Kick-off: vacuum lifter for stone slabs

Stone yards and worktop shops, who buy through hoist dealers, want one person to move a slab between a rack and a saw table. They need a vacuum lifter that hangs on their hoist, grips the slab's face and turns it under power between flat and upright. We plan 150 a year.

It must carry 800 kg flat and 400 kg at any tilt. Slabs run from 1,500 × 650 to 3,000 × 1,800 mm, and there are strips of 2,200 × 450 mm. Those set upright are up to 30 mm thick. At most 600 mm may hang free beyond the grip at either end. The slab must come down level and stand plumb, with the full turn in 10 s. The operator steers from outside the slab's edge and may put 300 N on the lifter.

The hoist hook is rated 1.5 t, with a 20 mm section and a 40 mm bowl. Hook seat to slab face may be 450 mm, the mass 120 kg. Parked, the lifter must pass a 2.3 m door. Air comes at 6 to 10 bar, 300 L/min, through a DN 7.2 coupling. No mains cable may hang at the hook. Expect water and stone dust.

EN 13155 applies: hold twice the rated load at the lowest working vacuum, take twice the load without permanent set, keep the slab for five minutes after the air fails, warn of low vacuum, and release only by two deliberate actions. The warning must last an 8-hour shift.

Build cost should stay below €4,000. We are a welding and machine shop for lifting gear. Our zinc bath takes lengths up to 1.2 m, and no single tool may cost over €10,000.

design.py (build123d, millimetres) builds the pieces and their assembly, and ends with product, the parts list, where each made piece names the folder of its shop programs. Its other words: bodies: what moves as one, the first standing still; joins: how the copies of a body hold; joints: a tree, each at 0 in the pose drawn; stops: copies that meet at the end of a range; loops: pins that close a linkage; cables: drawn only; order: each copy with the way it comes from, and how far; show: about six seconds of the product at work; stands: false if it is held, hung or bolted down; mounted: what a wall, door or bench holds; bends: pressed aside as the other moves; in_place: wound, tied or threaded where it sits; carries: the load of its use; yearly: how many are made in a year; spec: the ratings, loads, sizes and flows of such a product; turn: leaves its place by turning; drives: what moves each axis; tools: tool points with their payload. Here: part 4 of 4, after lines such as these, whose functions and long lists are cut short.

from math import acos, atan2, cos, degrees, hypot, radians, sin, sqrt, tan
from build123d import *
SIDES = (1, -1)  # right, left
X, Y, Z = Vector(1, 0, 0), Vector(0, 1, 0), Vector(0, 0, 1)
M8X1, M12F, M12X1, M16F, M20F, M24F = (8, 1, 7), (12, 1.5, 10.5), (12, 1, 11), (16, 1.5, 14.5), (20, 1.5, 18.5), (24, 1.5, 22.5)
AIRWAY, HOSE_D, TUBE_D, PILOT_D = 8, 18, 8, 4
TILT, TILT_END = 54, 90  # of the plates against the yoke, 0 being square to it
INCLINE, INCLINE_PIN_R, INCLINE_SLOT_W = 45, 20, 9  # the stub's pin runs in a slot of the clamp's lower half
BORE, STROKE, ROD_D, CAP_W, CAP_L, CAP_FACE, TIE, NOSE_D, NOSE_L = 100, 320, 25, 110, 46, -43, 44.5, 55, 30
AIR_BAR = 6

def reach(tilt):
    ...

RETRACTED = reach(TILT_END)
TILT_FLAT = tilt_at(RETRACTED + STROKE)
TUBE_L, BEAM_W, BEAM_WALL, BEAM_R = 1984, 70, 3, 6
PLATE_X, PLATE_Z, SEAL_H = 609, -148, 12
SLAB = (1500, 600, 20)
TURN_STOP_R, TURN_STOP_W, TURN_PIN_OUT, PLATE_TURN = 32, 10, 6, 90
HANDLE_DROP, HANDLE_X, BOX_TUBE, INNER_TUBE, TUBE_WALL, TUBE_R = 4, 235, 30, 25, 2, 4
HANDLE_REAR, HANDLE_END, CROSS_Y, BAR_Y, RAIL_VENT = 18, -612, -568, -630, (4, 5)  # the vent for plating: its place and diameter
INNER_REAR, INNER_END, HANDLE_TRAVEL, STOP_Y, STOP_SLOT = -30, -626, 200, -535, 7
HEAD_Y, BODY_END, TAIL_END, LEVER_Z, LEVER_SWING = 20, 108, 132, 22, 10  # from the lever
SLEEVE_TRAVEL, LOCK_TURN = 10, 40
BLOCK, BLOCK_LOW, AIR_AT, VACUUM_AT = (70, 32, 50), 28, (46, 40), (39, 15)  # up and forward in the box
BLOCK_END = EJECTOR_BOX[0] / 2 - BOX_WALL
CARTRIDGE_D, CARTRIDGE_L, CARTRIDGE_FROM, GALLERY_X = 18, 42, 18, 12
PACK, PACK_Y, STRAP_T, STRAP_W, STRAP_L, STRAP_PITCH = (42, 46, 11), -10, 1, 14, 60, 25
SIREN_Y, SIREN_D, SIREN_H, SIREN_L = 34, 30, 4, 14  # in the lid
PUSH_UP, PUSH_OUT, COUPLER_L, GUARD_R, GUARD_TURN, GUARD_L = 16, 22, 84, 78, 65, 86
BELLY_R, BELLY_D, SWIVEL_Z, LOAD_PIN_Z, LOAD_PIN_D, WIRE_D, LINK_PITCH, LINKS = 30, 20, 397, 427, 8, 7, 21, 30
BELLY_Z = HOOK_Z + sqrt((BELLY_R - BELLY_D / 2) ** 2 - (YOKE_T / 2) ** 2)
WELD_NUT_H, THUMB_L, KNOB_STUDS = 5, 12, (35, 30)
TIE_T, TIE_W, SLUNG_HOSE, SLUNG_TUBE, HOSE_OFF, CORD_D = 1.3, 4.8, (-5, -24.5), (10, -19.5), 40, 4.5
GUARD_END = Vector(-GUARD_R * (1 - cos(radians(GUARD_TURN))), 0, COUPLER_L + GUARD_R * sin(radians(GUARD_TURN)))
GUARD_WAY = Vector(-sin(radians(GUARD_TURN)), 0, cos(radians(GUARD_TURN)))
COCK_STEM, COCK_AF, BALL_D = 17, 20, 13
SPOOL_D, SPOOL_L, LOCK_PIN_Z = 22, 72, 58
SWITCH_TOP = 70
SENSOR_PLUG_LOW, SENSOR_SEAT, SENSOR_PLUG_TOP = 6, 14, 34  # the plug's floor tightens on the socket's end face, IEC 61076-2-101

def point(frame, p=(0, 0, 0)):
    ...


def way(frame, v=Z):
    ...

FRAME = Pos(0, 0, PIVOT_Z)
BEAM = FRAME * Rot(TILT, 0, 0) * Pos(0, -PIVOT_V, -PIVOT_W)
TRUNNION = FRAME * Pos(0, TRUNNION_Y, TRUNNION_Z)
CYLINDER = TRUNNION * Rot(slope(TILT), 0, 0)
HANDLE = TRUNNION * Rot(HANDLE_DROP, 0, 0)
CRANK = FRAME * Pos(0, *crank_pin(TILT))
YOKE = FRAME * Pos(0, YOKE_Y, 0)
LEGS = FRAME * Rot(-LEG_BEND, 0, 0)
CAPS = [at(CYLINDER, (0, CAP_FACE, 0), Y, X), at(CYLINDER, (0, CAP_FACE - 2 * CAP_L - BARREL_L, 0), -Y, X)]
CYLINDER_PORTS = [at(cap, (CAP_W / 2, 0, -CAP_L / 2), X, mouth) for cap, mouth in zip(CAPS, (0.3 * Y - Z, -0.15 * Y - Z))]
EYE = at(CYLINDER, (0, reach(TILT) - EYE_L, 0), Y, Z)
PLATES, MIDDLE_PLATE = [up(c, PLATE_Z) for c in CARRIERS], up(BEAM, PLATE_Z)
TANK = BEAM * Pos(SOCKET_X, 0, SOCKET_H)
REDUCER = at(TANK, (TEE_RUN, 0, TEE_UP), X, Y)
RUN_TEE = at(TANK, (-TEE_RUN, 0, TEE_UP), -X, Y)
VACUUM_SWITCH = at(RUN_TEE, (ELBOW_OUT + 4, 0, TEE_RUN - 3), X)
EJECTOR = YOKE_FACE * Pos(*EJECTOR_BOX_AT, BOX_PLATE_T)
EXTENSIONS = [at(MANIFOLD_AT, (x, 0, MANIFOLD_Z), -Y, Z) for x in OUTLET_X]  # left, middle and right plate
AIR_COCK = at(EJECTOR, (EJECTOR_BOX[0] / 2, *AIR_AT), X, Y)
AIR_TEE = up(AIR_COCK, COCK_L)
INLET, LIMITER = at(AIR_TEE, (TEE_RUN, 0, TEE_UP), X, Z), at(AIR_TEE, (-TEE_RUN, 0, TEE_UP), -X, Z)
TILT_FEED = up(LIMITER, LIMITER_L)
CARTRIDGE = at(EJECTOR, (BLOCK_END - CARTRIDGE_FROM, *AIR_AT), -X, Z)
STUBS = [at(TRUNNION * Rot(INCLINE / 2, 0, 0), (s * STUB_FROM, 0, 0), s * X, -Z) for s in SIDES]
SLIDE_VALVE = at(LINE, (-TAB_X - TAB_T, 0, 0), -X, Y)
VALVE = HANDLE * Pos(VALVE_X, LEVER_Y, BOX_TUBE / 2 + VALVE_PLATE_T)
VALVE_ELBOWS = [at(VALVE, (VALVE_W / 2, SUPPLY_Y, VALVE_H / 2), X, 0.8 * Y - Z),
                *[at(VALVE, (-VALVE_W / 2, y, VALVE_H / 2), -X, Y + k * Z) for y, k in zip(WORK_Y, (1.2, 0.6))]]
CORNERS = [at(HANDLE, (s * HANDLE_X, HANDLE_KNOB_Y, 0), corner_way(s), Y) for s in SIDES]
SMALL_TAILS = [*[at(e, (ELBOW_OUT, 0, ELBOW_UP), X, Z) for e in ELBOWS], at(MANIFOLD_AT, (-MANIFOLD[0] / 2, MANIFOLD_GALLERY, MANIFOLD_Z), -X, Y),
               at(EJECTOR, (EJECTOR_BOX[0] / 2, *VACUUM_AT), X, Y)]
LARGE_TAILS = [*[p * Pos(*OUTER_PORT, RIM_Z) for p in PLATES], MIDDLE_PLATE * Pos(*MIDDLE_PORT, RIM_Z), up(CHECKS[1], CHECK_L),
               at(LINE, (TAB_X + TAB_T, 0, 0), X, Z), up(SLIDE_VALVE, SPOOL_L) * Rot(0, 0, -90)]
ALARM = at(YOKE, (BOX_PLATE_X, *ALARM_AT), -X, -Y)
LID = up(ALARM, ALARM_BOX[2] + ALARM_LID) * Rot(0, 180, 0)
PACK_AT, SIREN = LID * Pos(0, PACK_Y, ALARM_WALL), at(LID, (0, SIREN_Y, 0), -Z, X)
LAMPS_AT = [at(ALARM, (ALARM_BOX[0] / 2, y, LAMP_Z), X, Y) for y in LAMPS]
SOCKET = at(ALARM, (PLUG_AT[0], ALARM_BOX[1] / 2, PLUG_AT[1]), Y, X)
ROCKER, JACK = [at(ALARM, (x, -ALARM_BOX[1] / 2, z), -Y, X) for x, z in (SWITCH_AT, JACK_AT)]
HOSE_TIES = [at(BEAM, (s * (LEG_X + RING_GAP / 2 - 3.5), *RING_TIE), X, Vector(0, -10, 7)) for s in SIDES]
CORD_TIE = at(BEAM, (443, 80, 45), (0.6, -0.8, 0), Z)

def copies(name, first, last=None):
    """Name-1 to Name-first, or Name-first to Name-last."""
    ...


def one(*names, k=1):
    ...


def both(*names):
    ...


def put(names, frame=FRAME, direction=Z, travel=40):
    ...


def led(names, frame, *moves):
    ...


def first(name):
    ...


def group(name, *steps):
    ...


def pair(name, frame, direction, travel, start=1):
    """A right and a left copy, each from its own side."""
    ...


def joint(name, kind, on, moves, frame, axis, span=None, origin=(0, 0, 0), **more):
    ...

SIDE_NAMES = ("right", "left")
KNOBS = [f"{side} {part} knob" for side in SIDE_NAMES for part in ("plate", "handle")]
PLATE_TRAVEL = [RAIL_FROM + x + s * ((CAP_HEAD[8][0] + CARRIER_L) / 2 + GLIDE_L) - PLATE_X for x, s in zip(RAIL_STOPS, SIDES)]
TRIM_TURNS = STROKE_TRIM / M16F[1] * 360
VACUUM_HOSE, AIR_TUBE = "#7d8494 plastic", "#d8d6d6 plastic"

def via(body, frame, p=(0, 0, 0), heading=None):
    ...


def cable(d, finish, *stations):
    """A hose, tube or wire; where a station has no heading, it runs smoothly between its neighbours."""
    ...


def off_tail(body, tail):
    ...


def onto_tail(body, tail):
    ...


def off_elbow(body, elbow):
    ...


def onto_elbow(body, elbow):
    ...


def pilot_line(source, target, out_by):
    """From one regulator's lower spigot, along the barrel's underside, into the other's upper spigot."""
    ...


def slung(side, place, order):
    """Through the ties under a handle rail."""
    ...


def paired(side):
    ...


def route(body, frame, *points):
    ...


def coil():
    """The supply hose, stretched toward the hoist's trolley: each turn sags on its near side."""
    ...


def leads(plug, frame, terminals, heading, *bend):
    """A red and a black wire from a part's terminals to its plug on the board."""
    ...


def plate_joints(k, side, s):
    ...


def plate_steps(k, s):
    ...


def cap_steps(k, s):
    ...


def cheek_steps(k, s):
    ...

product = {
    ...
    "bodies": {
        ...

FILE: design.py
        "handle": [*one("Right rail", "Left rail", "Cross bar", "Valve plate", "Filter", "Slide valve", "Tilt valve", "Tilt valve head", "Tilt valve cap",
                        "Lever boot"),
                   *both("Rail cap", "Handle stub", "Knob nut", "Weld nut", "Handle stop", "Valve tab", "Valve screw", "Exhaust throttle", "Stop pin"),
                   *copies("Valve head screw", 4), *copies("Valve cap screw", 4),
                   *copies("Rail tie", 6), *copies("Tube tie", 3), *copies("Push-in elbow", 3), *copies("Large tail", 5, 6), *copies("Hose clip", 11, 12)],
        "handlebar": ["Handlebar-1", *both("Inner tube", "Tube glide", "Grip")],
        "sleeve": ["Valve sleeve-1"], "lock ring": ["Lock ring-1"], "tilt lever": ["Tilt lever-1"],
        "air cock": ["Cock lever-1"],
    },
    # Welds are MIG fillets, made in jigs before plating; the socket's is airtight, and the rail webs are stitched on in turn from side to side.
    # Eyes and bush seats are reamed in line afterwards. Both cheeks are welded on one mandrel, dowelled to their yoke, and their bosses reamed there as one.
    # The saddle's pin holes are drilled through flange and ring together. Pipe threads get anaerobic sealant, and screws in tapped metal threadlocker.
    "joins": [
        *[[f"{a}-{k}", b if "-" in b else f"{b}-{k}", "weld"] for k in (1, 2) for a, b in (
            ("Pivot boss", "Yoke-1"), ("Cheek flange", "Cheek"), ("Trunnion boss", "Cheek"), ("Clamp half", "Trunnion boss"),
            ("Trunnion ear", "Trunnion plate-1"), ("Cap bar", "Beam-1"),
            ("Rail web", "Beam-1"), ("Saddle flange", "Saddle-1"), ("Crank lever", "Saddle-1"), ("Valve tab", "Cross bar-1"),
            ("Inner tube", "Handlebar-1"))],
        *[[ring, other, "weld"] for k, ring in enumerate(copies("Ring", 4)) for other in ("Beam-1", *one("Foot", "Tie spacer", k=k % 2 + 1))],
        *[[name, rail, "weld"] for k, rail in enumerate(one("Right rail", "Left rail"), 1)
          for name in ("Cross bar-1", *one("Rail cap", "Handle stub", "Knob nut", "Weld nut", k=k))],
        ["Tank socket-1", "Beam-1", "weld"], ["Valve plate-1", "Right rail-1", "weld"],
        *[[b, seat, "press"] for b, seat in zip(copies("Bush", 6),
                                                ("Pivot boss-1", "Pivot boss-1", "Pivot boss-2", "Pivot boss-2", "Trunnion ear-1", "Trunnion ear-2"))],
        *[[*one("Outer seal", "Outer plate", k=k), "press"] for k in (1, 2)], ["Middle seal-1", "Middle plate-1", "press"],
        *[[p, plate, "glue"] for p, plate in zip(copies("Support pad", 20), ["Outer plate-1"] * 6 + ["Outer plate-2"] * 6 + ["Middle plate-1"] * 8)],
        *[[f"Grip-{k}", "Handlebar-1", "press"] for k in (1, 2)],
        *[[tie, rail, "tie"] for tie, rail in zip(copies("Rail tie", 6), ["Right rail-1"] * 3 + ["Left rail-1"] * 3)],
        *[[*one("Hose tie", "Tie spacer", k=k), "tie"] for k in (1, 2)],
        ["Alarm switch-1", "Alarm box-1", "press"],
        ["Box vent-1", "Ejector box-1", "snap"],
        *[[*one(pin, seat, k=k), "press"] for pin, seat in (("Stop pin", "Handle stub"), ("Turn pin", "Carrier"), ("Tube glide", "Inner tube")) for k in (1, 2)],
        *[[pin, "Yoke-1", "press"] for pin in copies("Flange dowel", 4)],
        *[[pin, seat, "press"] for k, pin in enumerate(copies("Saddle pin", 4)) for seat in one("Ring", "Saddle flange", k=k // 2 + 1)],
        ["Lever boot-1", "Tilt valve head-1", "press"],
        ["Load pin-1", "Hook clevis-1", "press"], ["Chain-1", "Load pin-1", "linked"], ["Yoke-1", "Hook-1", "linked"],
    ],
    "joints": [
        joint("swivel", "hinge", "hoist", "frame", YOKE, Z, origin=(0, 0, SWIVEL_Z + 3), holds_by="hand"),
        joint("tilt", "hinge", "frame", "beam", FRAME, X, [TILT_FLAT - TILT, TILT_END - TILT]),
        joint("trunnion", "hinge", "frame", "cylinder", TRUNNION, X),
        joint("ram", "slide", "cylinder", "rod", CYLINDER, Y, [RETRACTED - reach(TILT), RETRACTED + STROKE - reach(TILT)], (0, CAP_FACE, 0)),
        # Screwed in for tall, light sheets, it stops them plumb and clear of the chain.
        joint("upright stop", "screw", "cylinder", "stroke screw", CAPS[1], -Z, [0, TRIM_TURNS], pitch=M16F[1], after={"stop lock": TRIM_TURNS},
              holds_by=["Stroke nut-1", "Cylinder base-1"]),
        joint("stop lock", "screw", "stroke screw", "stroke nut", CAPS[1], Z, [0, TRIM_TURNS], pitch=M16F[1]),
        joint("handle incline", "hinge", "frame", "handle", TRUNNION, -X, [0, INCLINE], holds_by=["Clamp cap-1", "Handle stub-1"]),
        joint("handle reach", "slide", "handle", "handlebar", HANDLE, -Y, [0, HANDLE_TRAVEL], (HANDLE_X, CROSS_Y, 0),
              after={f"{side} handle knob": 360 for side in SIDE_NAMES}, holds_by=["Handle knob-1", "Inner tube-1"]),
        *[j for k, (side, s) in enumerate(zip(SIDE_NAMES, SIDES), 1) for j in plate_joints(k, side, s)],
        joint("release", "slide", "handle", "sleeve", SLIDE_VALVE, -Z, [0, SLEEVE_TRAVEL], (0, 0, 30), after={"release lock": LOCK_TURN},
              holds_by=["Lock ring-1", "Slide valve-1"]),
        joint("release lock", "hinge", "sleeve", "lock ring", SLIDE_VALVE, Z, [0, LOCK_TURN], (0, 0, 51), holds_by=["Lock ring-1", "Valve sleeve-1"]),
        # The valve's own spring centres the lever
        joint("tilt lever", "hinge", "handle", "tilt lever", VALVE, X, [-LEVER_SWING, LEVER_SWING], (0, 0, LEVER_Z), holds_by="hand"),
        joint("air cock", "hinge", "frame", "air cock", AIR_COCK, -X, [0, 90], (0, 0, COCK_STEM), holds_by=one("Cock lever", "Cock")),
    ],
    "loops": [{"between": ["rod", "beam"], "at": point(CRANK), "axis": [1, 0, 0]}],

    "stops": [
        {"joint": "tilt", "at": TILT_FLAT - TILT, "between": ["Piston rod-1", "Cylinder head-1"]},
        {"joint": "tilt", "at": TILT_END - TILT, "between": ["Piston rod-1", "Cylinder base-1"]},
        *[{"joint": f"{side} plate slide", "at": end, "between": [f"Carrier glide-{glide}", f"Rail stop-{k + 2 * e}"]}
          for k, (side, glides) in enumerate(zip(SIDE_NAMES, ((2, 1), (3, 4))), 1) for e, (end, glide) in enumerate(zip(PLATE_TRAVEL, glides))],
        *[{"joint": "handle reach", "at": end, "between": ["Inner tube-1", "Handle stop-1"]} for end in (0, HANDLE_TRAVEL)],
        *[{"joint": "handle incline", "at": end, "between": ["Stop pin-1", "Clamp half-1"]} for end in (0, INCLINE)],
        *[{"joint": f"{side} plate turn", "at": end, "between": [f"Turn pin-{k}", f"Outer plate-{k}"]} for k, side in enumerate(SIDE_NAMES, 1)
          for end in (0, PLATE_TURN)],
    ],
    "bends": [["Lever boot-1", "Tilt lever-1"]],
    # At the limiter's 6 bar, less a tenth for its seals, the cylinder pulls 4 kN and pushes 4.2 kN. The crank's arm is 125 mm at both ends and
    # 203 mm at most: 520 N m against the 410 that 800 kg ask flat, and 500 N m against the 365 that 400 kg ask upright.
    # There is no brake: a pilot-operated check valve in each port of the cylinder holds the load, also when a tube bursts.
    "drives": [{"joint": "tilt", "by": ["Cylinder barrel-1", "Piston rod-1"], "rated": 480, "peak": 810, "speed": 12, "brake": False}],
    "tools": [{"on": "Middle plate-1", "at": point(MIDDLE_PLATE, (0, 0, -SEAL_H - SLAB[2] / 2)), "payload_kg": 400}],
    # Compressed air, 6 to 10 bar, 300 L/min, by the coiled hose. The ejector takes 110 to 173 L/min through the air cock; the tilt takes 125 L/min through
    # the 6 bar limiter, a check fitting and the tilt valve, which drives the cylinder by two tubes.
    # The tilt lever is spring centred: let go, it vents both tubes and their pilot lines, and the check valves shut both ends of the cylinder.
    # Vacuum, -0.85 bar, from the ejector: two check valves, the beam as reservoir, filter, slide valve, manifold with the gauge, a hose to each plate.
    # 4.8 V from the NiMH pack, 10 mA on watch and 150 mA in alarm, charged at 9 V 60 mA through the jack: alarm switch, then the board, which drives
    # the siren and both lamps.
    # Every lead has a keyed plug on the board, no two alike. The board has a 0.35 A fuse and a diode in series with the pack.
    # Hoses slide in their ties, and are 30 mm or more longer than the ends of tilt, incline and plate travel ask.
    # The vacuum switch on the reservoir reaches the board's input by the black cord; an open contact, a broken cord or a low battery sounds the alarm.
    "cables": [
        cable(10, "#b8492a plastic", via("frame", INLET, GUARD_END - GUARD_WAY * 3, GUARD_WAY), via("frame", INLET, GUARD_END + GUARD_WAY * 6, GUARD_WAY),
              via("frame", YOKE, (234, -53, 480)), *coil()),
        cable(HOSE_D, VACUUM_HOSE, *off_tail("frame", SMALL_TAILS[5]), via("frame", YOKE, (560, -35, 267), Vector(1, -0.07, -0.3)),
              via("beam", BEAM, (754, 90, 40), Vector(0.1, -1, -0.3)), *onto_tail("beam", LARGE_TAILS[3])),
        cable(HOSE_D, VACUUM_HOSE, *off_tail("beam", SMALL_TAILS[3]), via("beam", BEAM, (386, 122, 50)),
              *route("handle", HANDLE, (289, 164, -14), (185, 124, -55), (165, 24, -81), (213, -89, -39)), *slung(1, SLUNG_HOSE, 1),
              *route("handle", HANDLE, (215, -465, -25), (188, -525, 5), (140, -560, 38)), *onto_tail("handle", LARGE_TAILS[4])),
        cable(HOSE_D, VACUUM_HOSE, *off_tail("handle", LARGE_TAILS[5]), *route("handle", HANDLE, (-182, -551, 33), (-215, -453, -25)),
              *slung(-1, SLUNG_HOSE, -1), via("handle", HANDLE, (-257, -90, -56)),
              *route("beam", BEAM, (-341, -127, 119), (-373, -97, 52), (-346, -50, 22)), *onto_tail("beam", SMALL_TAILS[4])),
        cable(HOSE_D, VACUUM_HOSE, *off_tail("beam", SMALL_TAILS[2]), *route("beam", BEAM, (0, -103, -8), (107, -100, -6), (234, -93, -12)),
              via("beam", HOSE_TIES[0], (HOSE_OFF, 0, 0), Z), *route("beam", BEAM, (410, -67, 3), (481, -34, 38), (585, -17, 100)),
              *route("right plate", BEAM, (671, -111, 158), (683, -196, 70), (673, -222, -23)), *onto_tail("right plate", LARGE_TAILS[0])),
        cable(HOSE_D, VACUUM_HOSE, *off_tail("beam", SMALL_TAILS[0]), via("beam", HOSE_TIES[1], (HOSE_OFF, 0, 0), Vector(-0.15, 0.05, -1)),
              *route("beam", BEAM, (-412, -55, -13), (-481, -46, 7), (-573, -46, 45)),
              *route("left plate", BEAM, (-699, -83, 79), (-761, -151, 58), (-737, -218, 26), (-610, -266, 51), (-550, -248, 0)),
              *onto_tail("left plate", LARGE_TAILS[1])),
        cable(HOSE_D, VACUUM_HOSE, *off_tail("beam", SMALL_TAILS[1]), *onto_tail("beam", LARGE_TAILS[2])),
        cable(TUBE_D, AIR_TUBE, *[via("frame", TILT_FEED, (0, 0, z), Z) for z in (14, GUARD_L + 2)],
              *route("frame", FRAME, (345, -66, 133), (337, -119, 93), (312, -168, 63)), *route("handle", HANDLE, (272, 18, -104), (250, -80, -45)),
              *slung(1, SLUNG_TUBE, 1), *route("handle", HANDLE, (251, -425, -21), (266, -468, -10)), *onto_elbow("handle", VALVE_ELBOWS[0])),
        cable(TUBE_D, AIR_TUBE, *off_elbow("handle", VALVE_ELBOWS[1]), via("handle", HANDLE, (200, -470, 68)), *paired(1),
              *route("handle", HANDLE, (218, -115, 125), (164, -105, 136), (113, -135, 127)),
              *route("cylinder", HANDLE, (85, -185, 83), (77, -185, 30), (73, -140, -14)), *onto_elbow("cylinder", CYLINDER_PORTS[0])),
        cable(TUBE_D, AIR_TUBE, *off_elbow("handle", VALVE_ELBOWS[2]), via("handle", HANDLE, (204, -444, 54)), *paired(-1),
              *route("handle", HANDLE, (222, -98, 120), (172, -105, 118), (120, -180, 68)),
              *route("cylinder", HANDLE, (104, -280, 38), (95, -350, -10), (82, -405, -52)), *onto_elbow("cylinder", CYLINDER_PORTS[1])),
        pilot_line(0, 1, 0), pilot_line(1, 0, PILOT_D + 0.5),
        cable(CORD_D, "black rubber", *[via("frame", SOCKET, (0, 0, z), Z) for z in (SENSOR_PLUG_TOP - 1, SENSOR_PLUG_TOP + 5)],
              *route("frame", YOKE, (133, -60, 375), (167, -35, 388), (208, 0, 370), (247, 20, 339), (306, 26, 280)), via("beam", BEAM, (392, 165, 28)),
              via("beam", CORD_TIE, (-CORD_D / 2, 0, 0), Z),
              *route("beam", BEAM, (455, 38, 42), (480, 26, 52), (492, 51, 59)), via("beam", CORD_TIE, (CORD_D / 2, 0, 0), -Z),
              *route("beam", BEAM, (418, 102, 52), (405, 129, 52), (427, 146, 44), (458, 126, 27)),
              *[via("beam", VACUUM_SWITCH, (0, 0, z), -Z) for z in (SWITCH_TOP + 4, SWITCH_TOP - 1)]),
        *leads("battery", PACK_AT, [(17, PACK[1] / 2, 7), (15, PACK[1] / 2, 7)], Y, (4, 34), (1, 20)),
        *leads("siren", SIREN, [(3, 0, -SIREN_L - 3), (-3, 0, -SIREN_L - 3)], -Z, (12, 20)),
        *leads("sensor", SOCKET, [(-2.5, 0, -12), (2.5, 0, -12)], -Z), *leads("switch", ROCKER, [(-3.5, 0, -17), (3.5, 0, -17)], -Z),
        *leads("charger", JACK, [(-2.5, 0, -13), (2.5, 0, -13)], -Z),
        *[wire for plug, lamp in zip(("green", "red"), LAMPS_AT) for wire in leads(plug, lamp, [(1.3, 0, -13), (-1.3, 0, -13)], -Z)],
    ],
    "order": [
        first("Beam-1"), *pair("Ring", BEAM, X, 760), put(both("Tie spacer"), BEAM, -Y), *pair("Ring", BEAM, X, 700, 3), put("Tank socket-1", BEAM),
        put(both("Foot"), BEAM, -Z), put(both("Rail web"), BEAM, -Z), *pair("Cap bar", BEAM, X, 30),
        put(both("Rail flange"), BEAM, -Z), put(copies("Rail screw", 12), BEAM, -Z), put(both("Rail stop"), BEAM, -Z),
        *[step for k, s in enumerate(SIDES, 1) for step in cap_steps(k, s)],
        group("middle plate", first("Middle plate-1"), put("Middle seal-1", BEAM, -Z), put(copies("Support pad", 13, 20), BEAM, -Z), put("Large tail-3", BEAM)),
        put("@middle plate", BEAM, -Z, 120), put(copies("Foot screw", 8)[1::2], BEAM, Z, 130), led(copies("Foot screw", 8)[::2], BEAM, 28 * Z, -50 * Y),
        *plate_steps(1, 1), *plate_steps(2, -1), put(copies("Rail stop", 3, 4), BEAM, -Z),
        group("saddle", first("Saddle-1"), *pair("Saddle flange", BEAM, X, 20), put(both("Crank lever"), BEAM, Y + Z, 80)),
        put("@saddle", BEAM, Z, 120), put(both("Saddle shim"), BEAM, Z, 120), put(copies("Saddle pin", 2), BEAM, -X), put(copies("Saddle pin", 3, 4), BEAM, X),
        *pair("Saddle washer", BEAM, -X, 30), *pair("Saddle screw", BEAM, -X, 30), *pair("Tie screw", BEAM, -X, 110), *pair("Tie nut", BEAM, X, 25),
        put("Tee-1", TANK), put("Reducer-1", REDUCER), put("Check valve-1", REDUCER), put("Nipple-1", REDUCER), put("Check valve-2", REDUCER),
        put("Large tail-4", REDUCER),
        put("Run tee-1", RUN_TEE), put("Elbow-4", RUN_TEE), put("Small tail-4", SMALL_TAILS[3]), put(one("Vacuum switch", "Switch boot"), VACUUM_SWITCH),
        group("manifold", first("Manifold-1"), *[step for k in (1, 2, 3)
                                                 for step in (put(f"Extension-{k}", EXTENSIONS[0]), put(f"Elbow-{k}", EXTENSIONS[0]),
                                                              put(f"Small tail-{k}", SMALL_TAILS[k - 1]))],
              put("Small tail-5", SMALL_TAILS[4])),
        put("@manifold", BEAM, Z, 80), put(both("Manifold washer"), BEAM), put(both("Manifold screw"), BEAM, Z, 45), put(one("Gauge", "Gauge window"), BEAM),
        group("yoke", first("Yoke-1"), put(both("Pivot boss"), LEGS, -Z), put(["Bush-1", "Bush-3"], FRAME, X), put(["Bush-2", "Bush-4"], FRAME, -X),
              put(copies("Flange dowel", 4), FRAME, -Y)),
        put("@yoke", FRAME, Z, 300), *pair("Pivot pin", FRAME, X, 100),
        *[led(f"{name}-{k}", BEAM, -28 * s * X, 120 * Y) for name in ("Pin washer", "Pin nut") for k, s in enumerate(SIDES, 1)],
        group("trunnion", first("Trunnion plate-1"), put(both("Trunnion ear"), CAPS[0]), *pair("Bush", FRAME, X, 20, 5)),
        group("cylinder", {"put": [*one("Cylinder barrel", "Cylinder head", "Cylinder base", "Piston rod", "Stroke screw", "Stroke nut"), *copies("Tie rod", 4)]},
              put("@trunnion", CAPS[0], Z, 260), put(copies("Trunnion screw", 4), CAPS[0]),
              put("Rod nut-1", EYE), put("Rod eye-1", EYE), put(both("Flow regulator"), FRAME, X)),
        led("@cylinder", FRAME, -10 * Y, 300 * Z), put(both("Eye spacer"), FRAME, Z, 60), put("Crank pin-1", FRAME, -X, 80), put("Crank washer-1", FRAME, X, 28),
        put("Crank nut-1", FRAME, X, 28),
        *cheek_steps(1, 1), *cheek_steps(2, -1), put(copies("Flange bolt", 4), FRAME, -Y), *pair("Trunnion pin", FRAME, X, 110),
        group("handlebar", first("Handlebar-1"), put(both("Inner tube"), HANDLE, Y), put(both("Tube glide"), HANDLE, Y), *pair("Grip", HANDLE, X, 125)),
        group("handle", first("Cross bar-1"), put("Right rail-1", HANDLE, X), put("Left rail-1", HANDLE, -X), put(both("Rail cap"), HANDLE, Y),
              *pair("Handle stub", HANDLE, -X, 20),
              *[put(f"Knob nut-{k}", CORNERS[k - 1]) for k in (1, 2)], put(both("Weld nut"), HANDLE, -Z), put(both("Valve tab"), HANDLE),
              put("Valve plate-1", HANDLE),
              put(both("Stop pin"), STUBS[0], X)),
        put("@handle", FRAME, Z, 200), put(both("Clamp cap")), put(copies("Clamp screw", 4), FRAME, Z, 45), put(copies("Clamp nut", 4), FRAME, -Z, 20),
        put("@handlebar", HANDLE, -Y, 620), put(both("Handle stop"), HANDLE, -Z), *[put(f"Handle knob-{k}", CORNERS[k - 1]) for k in (1, 2)],
        put("Filter-1", HANDLE), put(one("Slide valve", "Valve sleeve", "Lock ring"), SLIDE_VALVE), put("Large tail-5", LARGE_TAILS[4]),
        put("Large tail-6", SLIDE_VALVE),
        group("tilt valve", {"put": one("Tilt valve", "Tilt valve head", "Tilt valve cap", "Tilt lever", "Lever boot")},
              put(copies("Valve head screw", 4), VALVE, -Y, 50), put(copies("Valve cap screw", 4), VALVE, Y)),
        put("@tilt valve", HANDLE), put(both("Valve screw"), HANDLE),
        put(both("Exhaust throttle"), HANDLE, X), put("Push-in elbow-1", HANDLE, X), put("Push-in elbow-3", HANDLE, -X), put("Push-in elbow-2", HANDLE, -X),
        group("cartridge", first("Ejector cartridge-1"), put("Nozzle ring-1", CARTRIDGE, -Z, 10), put("Cartridge ring-1", CARTRIDGE, Z, 15)),
        group("ejector", first("Ejector block-1"), put("@cartridge", EJECTOR, -X, 65), put("Silencer-1", EJECTOR, -X),
              put("Gallery plug-1", EJECTOR, -Z)),
        group("ejector box", first("Box plate-1"), put("Ejector box-1", EJECTOR), put("Box vent-1", EJECTOR, -Y), put("@ejector", EJECTOR, Z, 70),
              put(copies("Box screw", 4), EJECTOR, -Z), put(both("Box nut"), EJECTOR, Z, 70),
              put(one("Cock", "Cock lever"), EJECTOR, X), put("Small tail-6", EJECTOR, X), put("Ejector lid-1", EJECTOR),
              put(copies("Ejector lid screw", 4), EJECTOR)),
        led("@ejector box", FRAME, -15 * Y, 220 * Z), put(both("Lock washer"), EJECTOR, Z, 25), put(both("Box plate screw"), EJECTOR, Z, 25),
        put("Tee-2", AIR_TEE), put("Pressure limiter-1", LIMITER), put("Check fitting-1", TILT_FEED), put(one("Quick plug", "Quick coupler"), INLET),
        group("alarm lid", first("Alarm lid-1"), put("Siren-1", SIREN), put("Siren nut-1", SIREN, -Z),
              put("Battery-1", LID), put("Battery strap-1", LID), put(both("Strap screw"), LID)),
        group("alarm", first("Alarm box-1"), put("Alarm switch-1", ROCKER), put("Charging jack-1", JACK), put("Jack nut-1", JACK, -Z, 12),
              put("Sensor socket-1", SOCKET), put("Socket nut-1", SOCKET, -Z, 10),
              put("Alarm board-1", ALARM, Z, 50), put(copies("Board screw", 4), ALARM), put(one("Green lamp", "Red lamp"), ALARM, X),
              put(both("Lamp nut"), ALARM, -X, 12), put("@alarm lid", ALARM),
              put(copies("Alarm lid screw", 4), ALARM)),
        put("@alarm", FRAME, -Y, 100), put(both("Thumb screw"), FRAME, X, THUMB_L + 2), put("Sensor plug-1", SOCKET),
        *[put(f"Hose clip-{k}", tail, Z, 22) for k, tail in enumerate(SMALL_TAILS + LARGE_TAILS, 1)],
        {"put": copies("Rail tie", 6), "in_place": "tied"}, {"put": [*both("Hose tie"), *copies("Tube tie", 3), "Cord tie-1"], "in_place": "tied"},
        {"put": one("Hook", "Hook clevis"), "turn": {"at": point(YOKE, (0, 0, BELLY_Z)), "axis": [1, 0, 0], "angle": 115}, "from": [0, 0, 1], "travel": 120},
        put("Hook latch-1", FRAME, -Y), put("Chain-1"), put("Load pin-1", FRAME, -Y), put("Slab-1", BEAM, -Z),
    ],
    "show": [
        {"move": {"tilt lever": -LEVER_SWING, "tilt": -TILT}, "seconds": 1.2},
        {"move": {"tilt lever": 0, "release lock": LOCK_TURN, **{knob: 360 for knob in KNOBS}}, "seconds": 0.3},
        {"move": {"release": SLEEVE_TRAVEL}, "seconds": 0.2},
        {"move": {"right plate slide": -60, "left plate slide": -60, "handle incline": 10, "handle reach": 100}, "seconds": 0.5},
        {"move": {"right plate slide": 0, "left plate slide": 0, "handle incline": 0, "handle reach": 0}, "seconds": 0.5},
        {"move": {"release": 0, **{knob: 0 for knob in KNOBS}}, "seconds": 0.2},
        {"move": {"release lock": 0, "tilt lever": LEVER_SWING}, "seconds": 0.2},
        {"move": {"tilt": TILT_END - TILT}, "seconds": 1.7},
        {"move": {"tilt lever": 0, "swivel": 25}, "seconds": 0.7},
        {"move": {"tilt": 0, "swivel": 0}, "seconds": 0.8},
    ],
    "carries": [{"on": ["Middle plate-1", *both("Outer plate")], "newtons": 4000}],
    "stands": False,
    "mounted": ["Chain-1"],
    "spec": {
        "grams": 100000,
        "size": [TUBE_L + 50, None, None], "volts": 4.8, "run_hours": 8,
        "work": [{"drive": "ram", "by": "fluid", "out": "tilt", "travel": TILT_END - TILT_FLAT, "newtons": 400000, "rated": 4000}],
        "loads": [{"in": "Ejector block-1", "bar": AIR_BAR}, *[{"on": "Handlebar-1", "newtons": 300, "way": way(FRAME, push)} for push in (Y, Z, -Z)]],
        "flows": [
            {"of": "air", "bar": AIR_BAR, "in": point(INLET, (0, 0, 25)), "out": point(EJECTOR, (BLOCK_END - CARTRIDGE_FROM + 2, *AIR_AT)),
             "open": {"air cock": 0}, "shut": {"air cock": 90}, "bore": 6},
            {"of": "vacuum", "bar": 0.85, "in": point(SLIDE_VALVE, (0, 0, -6)), "out": point(SLIDE_VALVE, (0, 0, SPOOL_L - 6)),
             "open": {"release": 0}, "shut": {"release lock": LOCK_TURN, "release": SLEEVE_TRAVEL}, "bore": 6},
        ],
    },
}
